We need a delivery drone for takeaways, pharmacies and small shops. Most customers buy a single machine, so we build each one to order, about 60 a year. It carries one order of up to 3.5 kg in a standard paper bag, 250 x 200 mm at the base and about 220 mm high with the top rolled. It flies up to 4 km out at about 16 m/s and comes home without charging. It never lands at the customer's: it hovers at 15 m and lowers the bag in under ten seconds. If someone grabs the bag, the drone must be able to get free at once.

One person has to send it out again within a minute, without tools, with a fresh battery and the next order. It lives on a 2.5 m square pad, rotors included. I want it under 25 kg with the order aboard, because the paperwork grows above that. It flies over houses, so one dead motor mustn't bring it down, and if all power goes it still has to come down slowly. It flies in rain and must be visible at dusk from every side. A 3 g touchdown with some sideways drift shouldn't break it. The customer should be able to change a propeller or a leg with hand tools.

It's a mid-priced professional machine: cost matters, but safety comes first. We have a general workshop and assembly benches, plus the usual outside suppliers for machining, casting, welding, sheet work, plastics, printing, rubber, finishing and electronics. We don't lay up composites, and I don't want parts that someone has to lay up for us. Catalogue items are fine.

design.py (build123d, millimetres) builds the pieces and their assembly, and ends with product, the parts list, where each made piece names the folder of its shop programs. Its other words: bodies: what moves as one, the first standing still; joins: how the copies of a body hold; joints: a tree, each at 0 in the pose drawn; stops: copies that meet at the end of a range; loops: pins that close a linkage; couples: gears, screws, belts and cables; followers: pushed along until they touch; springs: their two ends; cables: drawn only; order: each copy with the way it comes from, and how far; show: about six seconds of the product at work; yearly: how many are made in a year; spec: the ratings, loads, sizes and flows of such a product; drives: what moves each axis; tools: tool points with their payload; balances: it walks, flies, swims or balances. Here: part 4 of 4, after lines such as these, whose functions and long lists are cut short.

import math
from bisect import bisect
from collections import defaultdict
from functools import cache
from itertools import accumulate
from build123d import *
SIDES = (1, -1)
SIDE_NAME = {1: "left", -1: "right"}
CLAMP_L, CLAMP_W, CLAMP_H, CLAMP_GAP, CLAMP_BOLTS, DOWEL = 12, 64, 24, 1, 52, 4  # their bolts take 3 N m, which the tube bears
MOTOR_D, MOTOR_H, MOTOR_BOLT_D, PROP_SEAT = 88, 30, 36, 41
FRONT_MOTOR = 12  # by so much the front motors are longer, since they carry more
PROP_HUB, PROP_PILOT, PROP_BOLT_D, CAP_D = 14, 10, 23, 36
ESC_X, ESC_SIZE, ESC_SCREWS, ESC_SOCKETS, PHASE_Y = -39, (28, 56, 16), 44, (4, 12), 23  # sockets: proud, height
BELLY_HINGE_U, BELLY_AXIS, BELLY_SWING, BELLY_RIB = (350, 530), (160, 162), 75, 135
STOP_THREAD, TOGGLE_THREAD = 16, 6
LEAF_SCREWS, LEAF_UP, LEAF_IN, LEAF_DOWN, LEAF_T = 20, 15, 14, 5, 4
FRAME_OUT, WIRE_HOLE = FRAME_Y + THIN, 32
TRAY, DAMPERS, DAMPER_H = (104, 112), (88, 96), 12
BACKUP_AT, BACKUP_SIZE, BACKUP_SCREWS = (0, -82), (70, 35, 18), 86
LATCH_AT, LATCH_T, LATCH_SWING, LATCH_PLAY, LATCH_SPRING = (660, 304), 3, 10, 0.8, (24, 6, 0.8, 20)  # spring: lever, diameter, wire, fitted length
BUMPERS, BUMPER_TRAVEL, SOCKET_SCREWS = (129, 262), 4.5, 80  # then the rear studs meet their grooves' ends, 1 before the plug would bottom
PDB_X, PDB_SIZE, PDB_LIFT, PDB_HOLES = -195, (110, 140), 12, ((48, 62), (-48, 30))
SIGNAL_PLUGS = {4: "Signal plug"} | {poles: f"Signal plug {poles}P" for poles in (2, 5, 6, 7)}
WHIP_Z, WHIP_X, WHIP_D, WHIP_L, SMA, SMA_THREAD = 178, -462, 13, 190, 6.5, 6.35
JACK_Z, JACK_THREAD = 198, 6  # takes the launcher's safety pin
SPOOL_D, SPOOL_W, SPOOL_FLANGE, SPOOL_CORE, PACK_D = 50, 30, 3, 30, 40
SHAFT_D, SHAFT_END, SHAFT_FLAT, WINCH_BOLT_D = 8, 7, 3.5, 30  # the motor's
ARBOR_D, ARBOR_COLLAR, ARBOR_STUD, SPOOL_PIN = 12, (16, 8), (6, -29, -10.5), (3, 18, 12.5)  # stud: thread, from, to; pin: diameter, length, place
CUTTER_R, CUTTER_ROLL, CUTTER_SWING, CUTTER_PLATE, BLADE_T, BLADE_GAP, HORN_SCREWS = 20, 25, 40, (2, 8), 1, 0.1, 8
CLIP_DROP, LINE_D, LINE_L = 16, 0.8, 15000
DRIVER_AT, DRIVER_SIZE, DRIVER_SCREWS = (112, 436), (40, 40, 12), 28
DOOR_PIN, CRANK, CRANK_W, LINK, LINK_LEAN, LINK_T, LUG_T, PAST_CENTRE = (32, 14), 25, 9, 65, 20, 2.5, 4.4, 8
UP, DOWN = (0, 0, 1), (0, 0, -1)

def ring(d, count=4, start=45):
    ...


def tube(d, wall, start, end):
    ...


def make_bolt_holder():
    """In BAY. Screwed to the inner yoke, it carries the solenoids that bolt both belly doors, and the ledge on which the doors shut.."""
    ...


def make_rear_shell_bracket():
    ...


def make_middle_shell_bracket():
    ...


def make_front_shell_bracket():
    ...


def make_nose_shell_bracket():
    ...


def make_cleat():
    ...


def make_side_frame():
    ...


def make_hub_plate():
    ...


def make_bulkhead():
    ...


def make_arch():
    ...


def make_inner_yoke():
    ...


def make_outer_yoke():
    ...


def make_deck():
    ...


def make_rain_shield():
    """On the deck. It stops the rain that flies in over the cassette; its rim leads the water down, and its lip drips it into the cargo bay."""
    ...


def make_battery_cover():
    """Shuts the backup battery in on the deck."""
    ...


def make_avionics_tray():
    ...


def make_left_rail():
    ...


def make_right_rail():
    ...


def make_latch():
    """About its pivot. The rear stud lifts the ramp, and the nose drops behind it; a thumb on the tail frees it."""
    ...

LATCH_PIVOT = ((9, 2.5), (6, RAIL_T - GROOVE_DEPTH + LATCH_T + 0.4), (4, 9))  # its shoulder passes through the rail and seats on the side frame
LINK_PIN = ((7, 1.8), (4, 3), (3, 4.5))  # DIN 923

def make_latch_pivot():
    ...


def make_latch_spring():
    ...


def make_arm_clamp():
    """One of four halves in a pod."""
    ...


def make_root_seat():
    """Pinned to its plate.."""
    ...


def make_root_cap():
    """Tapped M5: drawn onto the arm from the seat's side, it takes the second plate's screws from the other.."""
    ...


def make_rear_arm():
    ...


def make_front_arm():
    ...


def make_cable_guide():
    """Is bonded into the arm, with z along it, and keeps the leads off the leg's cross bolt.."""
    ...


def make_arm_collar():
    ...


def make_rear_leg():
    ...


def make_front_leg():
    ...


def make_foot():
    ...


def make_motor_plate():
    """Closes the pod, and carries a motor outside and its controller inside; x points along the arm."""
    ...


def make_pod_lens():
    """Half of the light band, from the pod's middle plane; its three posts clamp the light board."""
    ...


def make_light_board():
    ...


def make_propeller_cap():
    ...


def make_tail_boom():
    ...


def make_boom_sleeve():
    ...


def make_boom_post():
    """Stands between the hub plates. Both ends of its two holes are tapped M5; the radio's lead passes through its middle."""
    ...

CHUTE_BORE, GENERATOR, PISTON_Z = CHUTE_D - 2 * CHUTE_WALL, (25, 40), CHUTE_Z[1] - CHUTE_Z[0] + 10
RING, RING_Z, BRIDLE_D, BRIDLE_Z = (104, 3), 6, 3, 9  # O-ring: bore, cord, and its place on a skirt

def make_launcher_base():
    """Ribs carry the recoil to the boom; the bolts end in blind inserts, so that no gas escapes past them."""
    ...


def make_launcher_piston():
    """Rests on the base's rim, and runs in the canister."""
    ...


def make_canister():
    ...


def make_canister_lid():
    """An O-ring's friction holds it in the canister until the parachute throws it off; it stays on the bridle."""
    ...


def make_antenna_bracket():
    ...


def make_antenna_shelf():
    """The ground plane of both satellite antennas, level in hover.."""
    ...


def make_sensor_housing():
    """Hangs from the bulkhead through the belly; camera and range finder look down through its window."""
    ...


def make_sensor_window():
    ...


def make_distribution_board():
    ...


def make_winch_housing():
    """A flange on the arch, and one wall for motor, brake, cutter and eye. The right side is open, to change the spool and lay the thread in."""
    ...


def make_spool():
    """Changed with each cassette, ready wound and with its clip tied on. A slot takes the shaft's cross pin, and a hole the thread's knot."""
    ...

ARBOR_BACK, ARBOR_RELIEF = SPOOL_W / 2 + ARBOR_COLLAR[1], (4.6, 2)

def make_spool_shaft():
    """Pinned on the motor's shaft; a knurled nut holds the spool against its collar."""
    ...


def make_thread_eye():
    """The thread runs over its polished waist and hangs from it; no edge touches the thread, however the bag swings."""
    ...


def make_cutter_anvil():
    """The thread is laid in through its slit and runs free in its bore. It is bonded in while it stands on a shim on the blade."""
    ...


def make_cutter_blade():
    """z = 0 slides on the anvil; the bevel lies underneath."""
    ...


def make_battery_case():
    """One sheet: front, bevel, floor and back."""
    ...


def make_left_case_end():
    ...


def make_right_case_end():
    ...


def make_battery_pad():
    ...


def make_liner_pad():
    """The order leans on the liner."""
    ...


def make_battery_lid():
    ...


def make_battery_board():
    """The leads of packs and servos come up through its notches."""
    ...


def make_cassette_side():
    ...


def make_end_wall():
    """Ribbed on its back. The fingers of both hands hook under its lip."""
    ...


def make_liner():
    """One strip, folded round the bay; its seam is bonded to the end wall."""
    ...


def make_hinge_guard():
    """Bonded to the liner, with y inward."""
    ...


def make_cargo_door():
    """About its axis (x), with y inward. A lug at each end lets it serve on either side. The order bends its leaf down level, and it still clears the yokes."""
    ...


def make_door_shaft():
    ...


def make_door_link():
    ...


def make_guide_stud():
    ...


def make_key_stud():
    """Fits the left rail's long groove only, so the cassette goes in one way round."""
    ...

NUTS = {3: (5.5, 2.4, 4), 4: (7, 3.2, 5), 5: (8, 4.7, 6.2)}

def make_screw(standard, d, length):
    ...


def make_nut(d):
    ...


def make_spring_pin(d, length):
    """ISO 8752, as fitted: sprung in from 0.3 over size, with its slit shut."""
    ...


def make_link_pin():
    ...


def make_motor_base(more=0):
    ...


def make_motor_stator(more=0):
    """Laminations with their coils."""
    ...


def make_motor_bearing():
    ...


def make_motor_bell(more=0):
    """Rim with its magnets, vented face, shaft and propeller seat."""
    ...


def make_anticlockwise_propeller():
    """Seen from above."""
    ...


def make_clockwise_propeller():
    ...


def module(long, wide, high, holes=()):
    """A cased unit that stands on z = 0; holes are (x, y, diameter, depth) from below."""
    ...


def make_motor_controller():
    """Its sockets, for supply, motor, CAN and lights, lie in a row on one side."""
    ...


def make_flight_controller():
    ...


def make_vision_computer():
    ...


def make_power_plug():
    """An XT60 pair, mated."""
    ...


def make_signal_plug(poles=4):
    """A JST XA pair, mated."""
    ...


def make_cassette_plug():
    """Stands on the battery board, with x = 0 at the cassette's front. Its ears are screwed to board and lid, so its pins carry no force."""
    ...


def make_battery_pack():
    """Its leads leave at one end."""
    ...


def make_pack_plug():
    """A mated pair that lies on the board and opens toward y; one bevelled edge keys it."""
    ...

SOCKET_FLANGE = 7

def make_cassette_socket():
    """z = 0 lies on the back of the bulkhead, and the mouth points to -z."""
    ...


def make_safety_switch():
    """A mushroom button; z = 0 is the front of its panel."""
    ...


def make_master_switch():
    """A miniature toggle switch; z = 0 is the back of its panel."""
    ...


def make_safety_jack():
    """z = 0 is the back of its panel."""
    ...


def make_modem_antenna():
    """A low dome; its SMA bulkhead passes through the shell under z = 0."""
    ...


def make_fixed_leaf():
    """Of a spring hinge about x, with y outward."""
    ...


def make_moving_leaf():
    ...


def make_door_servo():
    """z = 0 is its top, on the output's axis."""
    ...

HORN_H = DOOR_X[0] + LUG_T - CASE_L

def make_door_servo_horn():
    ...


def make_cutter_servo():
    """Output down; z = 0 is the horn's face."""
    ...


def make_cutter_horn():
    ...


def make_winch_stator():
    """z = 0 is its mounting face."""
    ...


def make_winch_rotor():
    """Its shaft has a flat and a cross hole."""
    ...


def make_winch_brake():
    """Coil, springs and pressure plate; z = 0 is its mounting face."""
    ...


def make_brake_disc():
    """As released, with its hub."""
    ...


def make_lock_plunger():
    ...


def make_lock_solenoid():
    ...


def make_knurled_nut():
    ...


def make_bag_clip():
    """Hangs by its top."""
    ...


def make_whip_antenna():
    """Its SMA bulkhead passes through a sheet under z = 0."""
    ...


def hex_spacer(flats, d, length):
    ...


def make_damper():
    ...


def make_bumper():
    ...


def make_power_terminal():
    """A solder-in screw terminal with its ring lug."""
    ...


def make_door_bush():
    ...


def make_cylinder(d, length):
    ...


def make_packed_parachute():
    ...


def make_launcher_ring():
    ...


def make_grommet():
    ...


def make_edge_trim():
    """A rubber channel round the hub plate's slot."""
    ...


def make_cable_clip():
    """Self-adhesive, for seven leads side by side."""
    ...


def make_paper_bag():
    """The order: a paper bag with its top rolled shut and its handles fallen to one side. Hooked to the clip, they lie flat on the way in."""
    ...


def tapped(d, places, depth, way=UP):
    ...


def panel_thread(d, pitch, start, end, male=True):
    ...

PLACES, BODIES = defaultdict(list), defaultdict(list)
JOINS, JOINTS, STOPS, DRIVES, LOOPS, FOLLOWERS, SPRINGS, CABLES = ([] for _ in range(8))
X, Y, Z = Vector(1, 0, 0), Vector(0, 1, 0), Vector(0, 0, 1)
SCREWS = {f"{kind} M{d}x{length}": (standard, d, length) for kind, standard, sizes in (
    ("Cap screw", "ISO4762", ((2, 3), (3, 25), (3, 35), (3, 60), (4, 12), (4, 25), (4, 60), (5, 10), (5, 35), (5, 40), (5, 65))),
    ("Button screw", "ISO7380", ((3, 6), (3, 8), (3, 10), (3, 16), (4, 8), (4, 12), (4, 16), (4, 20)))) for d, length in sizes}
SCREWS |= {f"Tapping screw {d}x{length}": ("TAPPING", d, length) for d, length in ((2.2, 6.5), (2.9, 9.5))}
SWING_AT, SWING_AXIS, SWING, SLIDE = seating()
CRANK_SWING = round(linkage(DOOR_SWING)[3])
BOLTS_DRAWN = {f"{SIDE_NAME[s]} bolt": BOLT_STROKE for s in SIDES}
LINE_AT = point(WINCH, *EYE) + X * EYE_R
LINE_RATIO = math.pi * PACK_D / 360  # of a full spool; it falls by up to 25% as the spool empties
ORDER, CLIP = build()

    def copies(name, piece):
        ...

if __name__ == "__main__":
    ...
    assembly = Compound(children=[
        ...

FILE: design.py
        *copies("Launcher base", make_launcher_base()),  # Launcher base
        *copies("Launcher piston", make_launcher_piston()),  # Launcher piston
        *copies("Rear shell bracket", make_rear_shell_bracket()),  # Rear shell bracket
        *copies("Middle shell bracket", make_middle_shell_bracket()),  # Middle shell bracket
        *copies("Front shell bracket", make_front_shell_bracket()),  # Front shell bracket
        *copies("Nose shell bracket", make_nose_shell_bracket()),  # Nose shell bracket
        *copies("Bolt holder", make_bolt_holder()),  # Bolt holder
        *copies("Cable guide", make_cable_guide()),  # Cable guide
        *copies("Hinge guard", make_hinge_guard()),  # Hinge guard
        *copies("Sensor housing", make_sensor_housing()),  # Sensor housing
        *copies("Winch housing", make_winch_housing()),  # Winch housing
        *copies("Rain shield", make_rain_shield()),  # Rain shield
        *copies("Battery cover", make_battery_cover()),  # Battery cover
        *copies("Left case end", make_left_case_end()),  # Left case end
        *copies("Right case end", make_right_case_end()),  # Right case end
        *copies("End wall", make_end_wall()),  # End wall
        *copies("Cargo door", make_cargo_door()),  # Cargo door
        *copies("Canister lid", make_canister_lid()),  # Canister lid
        *copies("Avionics tray", make_avionics_tray()),  # Avionics tray
        *copies("Battery lid", make_battery_lid()),  # Battery lid
        *copies("Cassette side", make_cassette_side()),  # Cassette side
        *copies("Side frame", make_side_frame()),  # Side frame
        *copies("Hub plate", make_hub_plate()),  # Hub plate
        *copies("Bulkhead", make_bulkhead()),  # Bulkhead
        *copies("Arch", make_arch()),  # Arch
        *copies("Deck", make_deck()),  # Deck
        *copies("Inner yoke", make_inner_yoke()),  # Inner yoke
        *copies("Outer yoke", make_outer_yoke()),  # Outer yoke
        *copies("Arm clamp", make_arm_clamp()),  # Arm clamp
        *copies("Root seat", make_root_seat()),  # Root seat
        *copies("Root cap", make_root_cap()),  # Root cap
        *copies("Boom post", make_boom_post()),  # Boom post
        *copies("Cleat", make_cleat()),  # Cleat
        *copies("Boom sleeve", make_boom_sleeve()),  # Boom sleeve
        *copies("Door shaft", make_door_shaft()),  # Door shaft
        *copies("Door link", make_door_link()),  # Door link
        *copies("Guide stud", make_guide_stud()),  # Guide stud
        *copies("Key stud", make_key_stud()),  # Key stud
        *copies("Rear arm", make_rear_arm()),  # Rear arm
        *copies("Front arm", make_front_arm()),  # Front arm
        *copies("Rear leg", make_rear_leg()),  # Rear leg
        *copies("Front leg", make_front_leg()),  # Front leg
        *copies("Motor plate", make_motor_plate()),  # Motor plate
        *copies("Propeller cap", make_propeller_cap()),  # Propeller cap
        *copies("Tail boom", make_tail_boom()),  # Tail boom
        *copies("Antenna bracket", make_antenna_bracket()),  # Antenna bracket
        *copies("Antenna shelf", make_antenna_shelf()),  # Antenna shelf
        *copies("Left rail", make_left_rail()),  # Left rail
        *copies("Right rail", make_right_rail()),  # Right rail
        *copies("Spool", make_spool()),  # Spool
        *copies("Latch", make_latch()),  # Latch
        *copies("Latch spring", make_latch_spring()),  # Latch spring
        *copies("Latch pivot", make_latch_pivot()),  # Latch pivot
        *copies("Spool shaft", make_spool_shaft()),  # Spool shaft
        *copies("Thread eye", make_thread_eye()),  # Thread eye
        *copies("Cutter anvil", make_cutter_anvil()),  # Cutter anvil
        *copies("Cutter blade", make_cutter_blade()),  # Cutter blade
        *copies("Arm collar", make_arm_collar()),  # Arm collar
        *copies("Foot", make_foot()),  # Foot
        *copies("Pod lens", make_pod_lens()),  # Pod lens
        *copies("Canister", make_canister()),  # Canister
        *copies("Sensor window", make_sensor_window()),  # Sensor window
        *copies("Liner", make_liner()),  # Liner
        *copies("Battery case", make_battery_case()),  # Battery case
        *copies("Battery pad", make_battery_pad()),  # Battery pad
        *copies("Liner pad", make_liner_pad()),  # Liner pad
        *copies("Distribution board", make_distribution_board()),  # Distribution board
        *copies("Battery board", make_battery_board()),  # Battery board
        *copies("Light board", make_light_board()),  # Light board
        *copies("Cap screw M2x3", make_screw("ISO4762", 2, 3)),  # Cap screw M2x3
        *copies("Cap screw M3x25", make_screw("ISO4762", 3, 25)),  # Cap screw M3x25
        *copies("Cap screw M3x35", make_screw("ISO4762", 3, 35)),  # Cap screw M3x35
        *copies("Cap screw M3x60", make_screw("ISO4762", 3, 60)),  # Cap screw M3x60
        *copies("Cap screw M4x12", make_screw("ISO4762", 4, 12)),  # Cap screw M4x12
        *copies("Cap screw M4x25", make_screw("ISO4762", 4, 25)),  # Cap screw M4x25
        *copies("Cap screw M4x60", make_screw("ISO4762", 4, 60)),  # Cap screw M4x60
        *copies("Cap screw M5x10", make_screw("ISO4762", 5, 10)),  # Cap screw M5x10
        *copies("Cap screw M5x35", make_screw("ISO4762", 5, 35)),  # Cap screw M5x35
        *copies("Cap screw M5x40", make_screw("ISO4762", 5, 40)),  # Cap screw M5x40
        *copies("Cap screw M5x65", make_screw("ISO4762", 5, 65)),  # Cap screw M5x65
        *copies("Button screw M3x6", make_screw("ISO7380", 3, 6)),  # Button screw M3x6
        *copies("Button screw M3x8", make_screw("ISO7380", 3, 8)),  # Button screw M3x8
        *copies("Button screw M3x10", make_screw("ISO7380", 3, 10)),  # Button screw M3x10
        *copies("Button screw M3x16", make_screw("ISO7380", 3, 16)),  # Button screw M3x16
        *copies("Button screw M4x8", make_screw("ISO7380", 4, 8)),  # Button screw M4x8
        *copies("Button screw M4x12", make_screw("ISO7380", 4, 12)),  # Button screw M4x12
        *copies("Button screw M4x16", make_screw("ISO7380", 4, 16)),  # Button screw M4x16
        *copies("Button screw M4x20", make_screw("ISO7380", 4, 20)),  # Button screw M4x20
        *copies("Tapping screw 2.2x6.5", make_screw("TAPPING", 2.2, 6.5)),  # Tapping screw 2.2x6.5
        *copies("Tapping screw 2.9x9.5", make_screw("TAPPING", 2.9, 9.5)),  # Tapping screw 2.9x9.5
        *copies("Lock nut M3", make_nut(3)),  # Lock nut M3
        *copies("Lock nut M4", make_nut(4)),  # Lock nut M4
        *copies("Lock nut M5", make_nut(5)),  # Lock nut M5
        *copies("Insert M3x4", tube(4, 0.5, -4, 0)),  # Insert M3x4
        *copies("Insert M4x8", tube(5, 0.5, -8, 0)),  # Insert M4x8
        *copies("Insert M5x8", tube(6, 0.5, -8, 0)),  # Insert M5x8
        *copies("Spring pin 4x8", make_spring_pin(DOWEL, 8)),  # Spring pin 4x8
        *copies("Spring pin 3x18", make_spring_pin(*SPOOL_PIN[:2])),  # Spring pin 3x18
        *copies("Bumper", make_bumper()),  # Bumper
        *copies("Switch nut", hex_spacer(10, TOGGLE_THREAD, 3)),  # Switch nut
        *copies("Stop nut", hex_spacer(19, STOP_THREAD, 3)),  # Stop nut
        *copies("Spool nut", make_knurled_nut()),  # Spool nut
        *copies("Grommet", make_grommet()),  # Grommet
        *copies("Edge trim", make_edge_trim()),  # Edge trim
        *copies("Launcher ring", make_launcher_ring()),  # Launcher ring
        *copies("Cable clip", make_cable_clip()),  # Cable clip
        *copies("Safety switch", make_safety_switch()),  # Safety switch
        *copies("Master switch", make_master_switch()),  # Master switch
        *copies("Safety jack", make_safety_jack()),  # Safety jack
        *copies("Motor base", make_motor_base()),  # Motor base
        *copies("Motor stator", make_motor_stator()),  # Motor stator
        *copies("Motor bearing", make_motor_bearing()),  # Motor bearing
        *copies("Motor bell", make_motor_bell()),  # Motor bell
        *copies("Front motor base", make_motor_base(FRONT_MOTOR)),  # Front motor base
        *copies("Front motor stator", make_motor_stator(FRONT_MOTOR)),  # Front motor stator
        *copies("Front motor bearing", make_motor_bearing()),  # Front motor bearing
        *copies("Front motor bell", make_motor_bell(FRONT_MOTOR)),  # Front motor bell
        *copies("Anticlockwise propeller", make_anticlockwise_propeller()),  # Anticlockwise propeller
        *copies("Clockwise propeller", make_clockwise_propeller()),  # Clockwise propeller
        *copies("Motor controller", make_motor_controller()),  # Motor controller
        *copies("Flight controller", make_flight_controller()),  # Flight controller
        *copies("Vision computer", make_vision_computer()),  # Vision computer
        *copies("Modem", module(60, 36, 14)),  # Modem
        *copies("Radio", module(44, 30, 16)),  # Radio
        *copies("Backup battery", module(*BACKUP_SIZE)),  # Backup battery
        *copies("Parachute monitor", module(44, 30, 8)),  # Parachute monitor
        *copies("Satellite antenna", module(48, 48, 11)),  # Satellite antenna
        *copies("Camera", module(14, 14, 22)),  # Camera
        *copies("Range finder", module(14, 26, 22)),  # Range finder
        *copies("Whip antenna", make_whip_antenna()),  # Whip antenna
        *copies("Modem antenna", make_modem_antenna()),  # Modem antenna
        *copies("Antenna nut", hex_spacer(8, SMA_THREAD, 2)),  # Antenna nut
        *copies("Gas generator", make_cylinder(*GENERATOR)),  # Gas generator
        *copies("Packed parachute", make_packed_parachute()),  # Packed parachute
        *copies("Spacer", hex_spacer(5.5, 3, PDB_LIFT)),  # Spacer
        *copies("Damper", make_damper()),  # Damper
        *copies("Power plug", make_power_plug()),  # Power plug
        *copies("Signal plug", make_signal_plug()),  # Signal plug
        *copies("Signal plug 2P", make_signal_plug(2)),  # Signal plug 2P
        *copies("Signal plug 5P", make_signal_plug(5)),  # Signal plug 5P
        *copies("Signal plug 6P", make_signal_plug(6)),  # Signal plug 6P
        *copies("Signal plug 7P", make_signal_plug(7)),  # Signal plug 7P
        *copies("Power terminal", make_power_terminal()),  # Power terminal
        *copies("Cassette plug", make_cassette_plug()),  # Cassette plug
        *copies("Cassette socket", make_cassette_socket()),  # Cassette socket
        *copies("Pack plug", make_pack_plug()),  # Pack plug
        *copies("Battery pack", make_battery_pack()),  # Battery pack
        *copies("Door servo", make_door_servo()),  # Door servo
        *copies("Door servo horn", make_door_servo_horn()),  # Door servo horn
        *copies("Link pin", make_link_pin()),  # Link pin
        *copies("Door bush", make_door_bush()),  # Door bush
        *copies("Fixed leaf", make_fixed_leaf()),  # Fixed leaf
        *copies("Moving leaf", make_moving_leaf()),  # Moving leaf
        *copies("Winch stator", make_winch_stator()),  # Winch stator
        *copies("Winch rotor", make_winch_rotor()),  # Winch rotor
        *copies("Winch brake", make_winch_brake()),  # Winch brake
        *copies("Brake disc", make_brake_disc()),  # Brake disc
        *copies("Winch driver", module(*DRIVER_SIZE, [(0, s * DRIVER_SCREWS / 2, 3, 7) for s in SIDES])),  # Winch driver
        *copies("Lock solenoid", make_lock_solenoid()),  # Lock solenoid
        *copies("Lock plunger", make_lock_plunger()),  # Lock plunger
        *copies("Cutter servo", make_cutter_servo()),  # Cutter servo
        *copies("Cutter horn", make_cutter_horn()),  # Cutter horn
        *copies("Thread", tube(PACK_D, (PACK_D - SPOOL_CORE) / 2, SPOOL_FLANGE - SPOOL_W / 2, SPOOL_W / 2 - SPOOL_FLANGE)),  # Thread
        *copies("Bag clip", make_bag_clip()),  # Bag clip
        *copies("Paper bag", make_paper_bag()),  # Paper bag
    ])


def made(material, finish, **more):
    return {"material": material, "finish": finish, **more}


def bought(name, material, finish, grams, **more):
    return {"bought": name, "material": material, "finish": finish, "grams": grams, **more}


LAMINATE, WHITE_PRINT, BLACK_PRINT = made("phenolic laminate", "black plastic"), made("PA12", "white plastic"), made("PA12", "black plastic")
WHITE_TUBE, BLACK_ALLOY = made("aluminium 6061-T6", "white paint"), made("aluminium 6061-T6", "black anodised")

MADE = {name: kind for kind, names in (
    (made("ASA", "white plastic"), ("Upper shell", "Lower shell")),
    (WHITE_PRINT, ("Left belly door", "Right belly door", "Seam strap", "Launcher base", "Launcher piston", "Hinge guard", "Spool")),
    (BLACK_PRINT, ("Rear shell bracket", "Middle shell bracket", "Front shell bracket", "Nose shell bracket", "Bolt holder", "Cable guide", "Sensor housing", "Winch housing",
                   "Rain shield", "Battery cover", "Left case end", "Right case end", "End wall", "Cargo door")),
    (made("PA12", "yellow plastic"), ("Canister lid",)),
    (LAMINATE, ("Avionics tray", "Battery lid", "Cassette side")),
    (made("aluminium 7075-T6", "aluminium"), ("Side frame", "Hub plate", "Bulkhead", "Arch", "Deck", "Inner yoke", "Outer yoke", "Arm clamp", "Root seat", "Root cap")),
    (made("aluminium 6061-T6", "aluminium"), ("Cleat", "Boom post", "Boom sleeve", "Door shaft", "Door link", "Guide stud", "Key stud")),
    (WHITE_TUBE, ("Rear arm", "Front arm", "Rear leg", "Front leg", "Leg socket")),
    (BLACK_ALLOY, ("Motor plate", "Propeller cap", "Tail boom")),
    (made("aluminium 5052-H32", "black anodised"), ("Antenna bracket",)),
    (made("aluminium 5052-H32", "aluminium"), ("Antenna shelf",)),
    (made("acetal (POM)", "white plastic"), ("Left rail", "Right rail")),
    (made("stainless steel 304", "stainless steel"), ("Latch", "Latch spring")),
    (made("stainless steel 303", "stainless steel"), ("Latch pivot", "Spool shaft")),
    (made("stainless steel 420", "stainless steel"), ("Thread eye", "Cutter anvil", "Cutter blade")),
    (made("rubber EPDM", "black rubber"), ("Arm collar", "Foot")),
    (made("PC", "#e9b8f0 plastic"), ("Pod lens",)),
    (made("PC", "white plastic"), ("Canister",)),
    (made("acrylic", "clear"), ("Sensor window",)),
    (made("PC", "clear"), ("Liner",)),
    (made("ABS V0", "black plastic"), ("Battery case",)),
    (made("foam", "dark grey plastic"), ("Battery pad", "Liner pad")),
    (made("FR4", "green plastic"), ("Distribution board", "Battery board", "Light board"))) for name in names}  # boards are lacquered against rain
MADE["Latch pivot"] = MADE["Latch pivot"] | {"threads": [{"male": True, "d": 4, "pitch": 0.7, "from": [0, 0, -1.4], "to": [0, 0, -LATCH_PIVOT[2][1]]}]}
MADE["Spool shaft"] = MADE["Spool shaft"] | {"threads": [{"male": True, "d": ARBOR_STUD[0], "pitch": 1, "from": [0, 0, ARBOR_STUD[2] - ARBOR_RELIEF[1]], "to": [0, 0, ARBOR_STUD[1]]}]}

MOTOR, WINCH_MOTOR = "brushless outrunner motor 88 x 30, 85 rpm/V, 48 V 30 A", "brushless motor 60 x 32 with encoder, 60 rpm/V, 48 V 6 A, 13 A briefly"
LONG_MOTOR = "brushless outrunner motor 88 x 42, 85 rpm/V, 48 V 30 A, 2.9 N m rated"
SERVO, MICRO = "waterproof servo 40 x 20, 270 degrees, 7.4 V, 3.4 N m", "steel-gear coreless micro servo 23 x 12, 8.4 V, 0.9 N m"
SOLENOID, SPRING_HINGE = "pull solenoid 12 x 24, 12 V 4 W, spring-extended", "spring hinge 36, self-closing, 0.3 N m"
BRAKE, ALLOY, BLACK = "spring-applied brake 56 x 14, 1.3 N m, 24 V 7 W", "aluminium 6061-T6", "black plastic"
BOUGHT = {
    **{name: {"bought": f"{standard} {'M' * (standard != 'TAPPING')}{d}x{length}"} for name, (standard, d, length) in SCREWS.items()},
    **{f"Lock nut M{d}": {"bought": f"ISO10511 M{d}"} for d in NUTS},
    "Insert M3x4": {"bought": "INSERT M3x4"}, "Insert M4x8": {"bought": "INSERT M4x8"}, "Insert M5x8": {"bought": "INSERT M5x8"},
    **{f"Spring pin {size}": bought(f"slotted spring pin ISO 8752 {size}", "spring steel", "steel", 0.6) for size in ("4x8", "3x18")},
    "Bumper": {"bought": "FOOT 20x8"}, "Spool nut": {"bought": "DIN466 M6"}, "Switch nut": {"bought": "ISO4035 M6x0.75"},
    "Grommet": bought("rubber grommet 26 x 32 for 2 mm sheet", "rubber", "black rubber", 3), "Edge trim": bought("rubber edge trim for 3 mm sheet", "rubber", "black rubber", 3),
    "Launcher ring": {"bought": f"ORING {RING[0]}x{RING[1]}"}, "Cable clip": bought("self-adhesive flat cable clip 32 x 16", "PA6", BLACK, 1),
    "Safety switch": bought("latching stop button 16 mm, sealed, with two break contacts 60 V 1 A", "PA6", "red plastic", 16, threads=[panel_thread(STOP_THREAD, 1, 0, -12)]),
    "Stop nut": bought("panel nut M16x1", "PA6", BLACK, 1, threads=[panel_thread(STOP_THREAD, 1, 0, 3, male=False)]),
    "Master switch": bought("sealed miniature toggle switch 60 V 1 A", "PA6", BLACK, 5, threads=[panel_thread(TOGGLE_THREAD, 0.75, 7, 0)]),
    "Safety jack": bought("panel jack 3.5 mm with changeover contact 24 V 2 A, for the safety pin", "PA6", BLACK, 3, threads=[panel_thread(JACK_THREAD, 0.75, 6, 0)]),
    "Motor base": bought(MOTOR, ALLOY, "black paint", 36, threads=tapped(4, ring(MOTOR_BOLT_D), 7)),
    "Motor stator": bought(MOTOR, "copper", "copper", 135),
    "Motor bearing": bought(MOTOR, "bearing steel 100Cr6", "steel", 10),
    "Motor bell": bought(MOTOR, ALLOY, "black paint", 86, threads=tapped(3, [(x, y, PROP_SEAT) for x, y in ring(PROP_BOLT_D)], 10, DOWN)),
    "Front motor base": bought(LONG_MOTOR, ALLOY, "black paint", 44, threads=tapped(4, ring(MOTOR_BOLT_D), 7)),
    "Front motor stator": bought(LONG_MOTOR, "copper", "copper", 250),
    "Front motor bearing": bought(LONG_MOTOR, "bearing steel 100Cr6", "steel", 10),
    "Front motor bell": bought(LONG_MOTOR, ALLOY, "black paint", 122, threads=tapped(3, [(x, y, PROP_SEAT + FRONT_MOTOR) for x, y in ring(PROP_BOLT_D)], 10, DOWN)),
    "Anticlockwise propeller": bought("carbon propeller 32 x 11, anticlockwise", "PA6-GF30", "dark grey plastic", 105),
    "Clockwise propeller": bought("carbon propeller 32 x 11, clockwise", "PA6-GF30", "dark grey plastic", 105),
    "Motor controller": bought("brushless motor controller (ESC) 60 V 60 A, CAN, with 12 V output and keyed sockets", ALLOY, "black paint", 55, threads=tapped(3, [(0, s * ESC_SCREWS / 2) for s in SIDES], 6)),
    "Flight controller": bought("flight controller module 5 V 3 W, with IMU, barometer and three CAN ports", "ABS", "orange plastic", 65),
    "Vision computer": bought("embedded computer module 12 V 15 W, with fan and heat sink", ALLOY, "black paint", 150),
    "Modem": bought("cellular modem module 5 V 3 W", "ABS", BLACK, 40),
    "Radio": bought("telemetry radio module 5 V 2 W", ALLOY, "aluminium", 20),
    "Backup battery": bought("lithium backup battery 7.4 V 1.5 Ah, with protection, thermistor, 12 V charger and switched 5 V output", "ABS", "blue plastic", 85),
    "Parachute monitor": bought("parachute trigger module 5 V 0.5 W, with its own cell, CAN, arming and termination inputs and a latching contact", "ABS", "red plastic", 20),
    "Satellite antenna": bought("GNSS receiver module with patch antenna and compass, 5 V 0.5 W", "ABS", BLACK, 40),
    "Camera": bought("camera module 5 V 1 W", "ABS", BLACK, 8),
    "Range finder": bought("laser range finder module 5 V 1 W", "ABS", BLACK, 11),
    "Whip antenna": bought("flexible whip antenna 868 MHz with SMA bulkhead", "ABS", BLACK, 22, threads=[panel_thread(SMA_THREAD, 0.7, 0, -10)]),
    "Modem antenna": bought("cellular dome antenna with SMA bulkhead", "ABS", "white plastic", 10, threads=[panel_thread(SMA_THREAD, 0.7, 0, -10)]),
    "Antenna nut": bought("SMA nut 1/4-36", "brass C360", "brass", 0.5, threads=[panel_thread(SMA_THREAD, 0.7, 0, 2, male=False)]),
    "Gas generator": bought("cool gas generator, 2.5 l in 14 ms, with electric igniter", ALLOY, "aluminium", 50),  # 1.8 bar at most; the canopy leaves at 18 m/s
    "Packed parachute": bought("packed parachute canopy 9 m2, with its bridle", "fabric", "orange plastic", 420),
    "Spacer": bought("hexagon spacer M3x12, tapped through", ALLOY, "aluminium", 0.7, threads=tapped(3, [(0, 0)], PDB_LIFT)),
    "Damper": bought("rubber bobbin mount 10 x 12, M3 both ends", "rubber", "blue rubber", 2, threads=tapped(3, [(0, 0)], 5) + tapped(3, [(0, 0, DAMPER_H)], 5, DOWN)),
    "Power plug": bought("XT60 connector pair, 60 A", "PA6", "yellow plastic", 7),
    **{plug: bought(f"JST XA latched connector pair, {poles} poles", "PA6", "white plastic", poles / 4) for poles, plug in SIGNAL_PLUGS.items()},
    "Power terminal": bought("solder-in screw terminal M5 with ring lug, 250 A", "brass C360", "brass", 9),
    "Cassette plug": bought("blind-mate battery connector, plug with screw ears, 200 A and 300 A briefly, with 4 signal pins", "PA6", BLACK, 35),
    "Cassette socket": bought("blind-mate battery connector, socket with 1 mm float, 200 A and 300 A briefly, with 4 signal pins", "PA6", BLACK, 45, threads=tapped(3, [(s * SOCKET_SCREWS / 2, 0) for s in SIDES], SOCKET_FLANGE)),
    "Pack plug": bought("polarised battery connector pair, 110 A and 300 A briefly", "PA6", "yellow plastic", 22),
    "Battery pack": bought("lithium polymer battery pack 6S 22.2 V 17 Ah, with protection board, balancer, thermistor, isolated CAN and polarised plug", "ABS", "blue plastic", 1900),
    "Door servo": bought(SERVO, "PA6", BLACK, 62),
    "Door servo horn": bought(SERVO, ALLOY, "aluminium", 4, threads=tapped(3, [(CRANK, 0)], HORN_H)),
    "Link pin": bought("slotted shoulder screw DIN 923 M3x3", "stainless steel 303", "stainless steel", 1, threads=[{"male": True, "d": 3, "pitch": 0.5, "from": [0, 0, -1], "to": [0, 0, -LINK_PIN[2][1]]}]),
    "Door bush": bought("flanged polymer bush 8 x 10 x 6", "acetal (POM)", "grey plastic", 0.4),
    "Fixed leaf": bought(SPRING_HINGE, ALLOY, "aluminium", 9, threads=tapped(3, [(s * LEAF_SCREWS / 2, FRAME_OUT - BELLY_AXIS[0], LEAF_UP) for s in SIDES], LEAF_T, (0, 1, 0))),
    "Moving leaf": bought(SPRING_HINGE, ALLOY, "aluminium", 5),
    "Winch stator": bought(WINCH_MOTOR, ALLOY, "black paint", 150, threads=tapped(3, ring(WINCH_BOLT_D), 6)),
    "Winch rotor": bought(WINCH_MOTOR, ALLOY, "black paint", 90),
    "Winch driver": bought("servo motor driver module 60 V 15 A, CAN, with outputs for a brake, a servo and two solenoids", ALLOY, "black paint", 32,
                           threads=tapped(3, [(0, s * DRIVER_SCREWS / 2) for s in SIDES], 7)),
    "Winch brake": bought(BRAKE, "mild steel S235", "steel", 175),
    "Brake disc": bought(BRAKE, "mild steel S235", "steel", 18),
    "Lock solenoid": bought(SOLENOID, "mild steel S235", "steel", 16),
    "Lock plunger": bought(SOLENOID, "mild steel S235", "steel", 2),
    "Cutter servo": bought(MICRO, "PA6", BLACK, 20),
    "Cutter horn": bought(MICRO, ALLOY, "aluminium", 1, threads=tapped(2, ring(HORN_SCREWS, 2, 0), 2)),
    "Thread": bought("biodegradable thread 0.8 mm, 230 N, 20 m", "fabric", "white plastic", 12),
    "Bag clip": bought("bag clip, 10 kg", "PP", "white plastic", 1.5),
    "Paper bag": bought("paper bag with the order", "card", "#8a6a45 paint", 3500, prop=True),
}

# Supply rails
#   44.4 V: two 22.2 V 17 Ah packs in series, 79 A in hover and 255 A briefly, by 8 mm leads (25 mm2) and polarised plugs, through the battery
#           board's 250 A fuse, shunt and main switch, the cassette plug and two more 8 mm leads to the distribution board. The switch first
#           charges the bus through 2.35 ohm. Each rotor's 60 A controller takes 30 A at most by a 40 A fuse, an XT60 and a 3.6 mm pair, and
#           feeds its motor by three leads; the winch driver takes 13 A at most by a 15 A fuse, an XT60 and a 2.6 mm pair.
#   12 V:   a 3 A converter on the distribution board, for the computer (with camera, range finder and modem) and the backup battery's charger.
#           Each light board takes 0.3 A from its pod's lower controller.
#   5 V:    two 3 A converters, one for each flight controller with its satellite antenna and compass, which share one serial lead; the radio hangs
#           on the right one and the parachute monitor on the left. The backup battery stands in for them through two diodes, while the master switch is on.
#   7.4 V:  a 5 A converter for each door servo, on the battery board; the board's controller has a 3.3 V converter of its own.
#   The winch driver reads the motor's encoder, and feeds the brake (24 V, 0.3 A), both door bolts (12 V, 0.3 A) and the cutter servo (8.4 V, 2.5 A briefly).
#   CAN:    three buses, each with two terminators and both flight controllers, in the grey cables: one for the upper rotors and the parachute
#           monitor, one for the lower rotors, and one for computer, winch and cassette. Two TVS diodes guard it at the cassette plug.
#   Plugs:  on the distribution board, 2 poles for the master switch, 4 for CAN with or without 5 V, 5 for both rotor buses, 6 for 12 V (computer
#           and backup battery) and 7 for the stop loop; on the battery board, 3 for a door servo and 4 for a pack's data.
#   Stop:   the main switch is held on by a loop through the cassette plug, the safety switch and the parachute monitor's contact. That contact
#           is open until the pilot arms, so seating a cassette makes nothing live. Opening the loop cuts rotors and winch: the brake stops the
#           spool, the bolts stay shot, and the door cranks stay past centre. It never fires the parachute.
#   Parachute: the monitor is armed over CAN at take-off and disarmed at landing. Armed, it opens the loop and fires on its own sensors, on
#           either flight controller's word or on the pilot's termination signal, which comes straight from the radio. The safety switch's
#           second contact bars it on the pad; for transport and service a pin in the safety jack opens and shorts the igniter's leads.
#   Modules and servos hang on ribbons: red is the supply, black the return, white and yellow the signals.
# Loading: with the bay empty, the spool is changed and its thread laid in anvil and eye; the clip then hangs out of the mouth, and is hooked to
#   the bag's handles as the cassette goes in. The winch takes up the slack and the weight before the doors open.
ROTORS = [drive["joint"] for drive in DRIVES if drive["joint"].endswith("rotor")]
LATCHES, CRANKS = ([f"{SIDE_NAME[s]} {what}" for s in SIDES] for what in ("latch", "crank"))


def flying(turns):
    return dict.fromkeys(ROTORS, 360 * turns)


product = {
    "name": "Delivery drone with cargo cassette",
    "yearly": 60,
    "pieces": {name: {"folder": name.lower().replace(" ", "_"), **kind} for name, kind in MADE.items()} | BOUGHT,
    "bodies": {"frame": BODIES["frame"], **BODIES},
    "joins": JOINS,
    "joints": JOINTS,
    "stops": STOPS,
    "loops": LOOPS,
    "followers": FOLLOWERS,
    "couples": [{"follows": "line", "drive": "spool", "ratio": LINE_RATIO, "drum": "Spool-1"}],
    "springs": SPRINGS,
    "drives": DRIVES,
    "tools": [{"on": CLIP, "at": LINE_AT - Z * (CLIP_DROP + 24), "payload_kg": 3.5}],
    "balances": True,
    "cables": CABLES,
    "order": ORDER,
    "show": [{"move": {"cassette.turn": SWING} | dict.fromkeys(LATCHES, LATCH_SWING), "seconds": 0.8},
             {"move": {"cassette.slide": SLIDE}, "seconds": 1.2},
             {"move": dict.fromkeys(LATCHES, 0), "seconds": 0.2},
             {"light": True, "move": flying(2) | BOLTS_DRAWN, "seconds": 1, "steady": True},
             {"move": flying(4) | dict.fromkeys(CRANKS, CRANK_SWING), "seconds": 1, "steady": True},
             {"move": flying(7) | {"spool": 1440}, "seconds": 1.5, "steady": True},
             {"move": flying(8) | {"cutter": CUTTER_SWING}, "seconds": 0.5, "steady": True}],
    # 26.4 kg with the order, and the second cassette's 5.7 kg, both by estimate
    "spec": {"grams": 32100, "volts": 44.4, "watts": 3500,
             "work": [{"drive": "spool", "by": "motor", "out": "line", "travel": LINE_L, "newtons": 35, "rated": 900}],
             "loads": [{"on": f"Motor plate-{k}", "newtons": 66, "way": UP} for k in (2, 6)] + [  # a rotor's full thrust; all eight lift 2.0 times the weight
                 {"on": "Front leg-1", "newtons": 194, "way": (-0.45, 0, 0.89), "at": PLACES["Foot"][2].position}]},  # a touchdown at 3 g, drifting forward
}
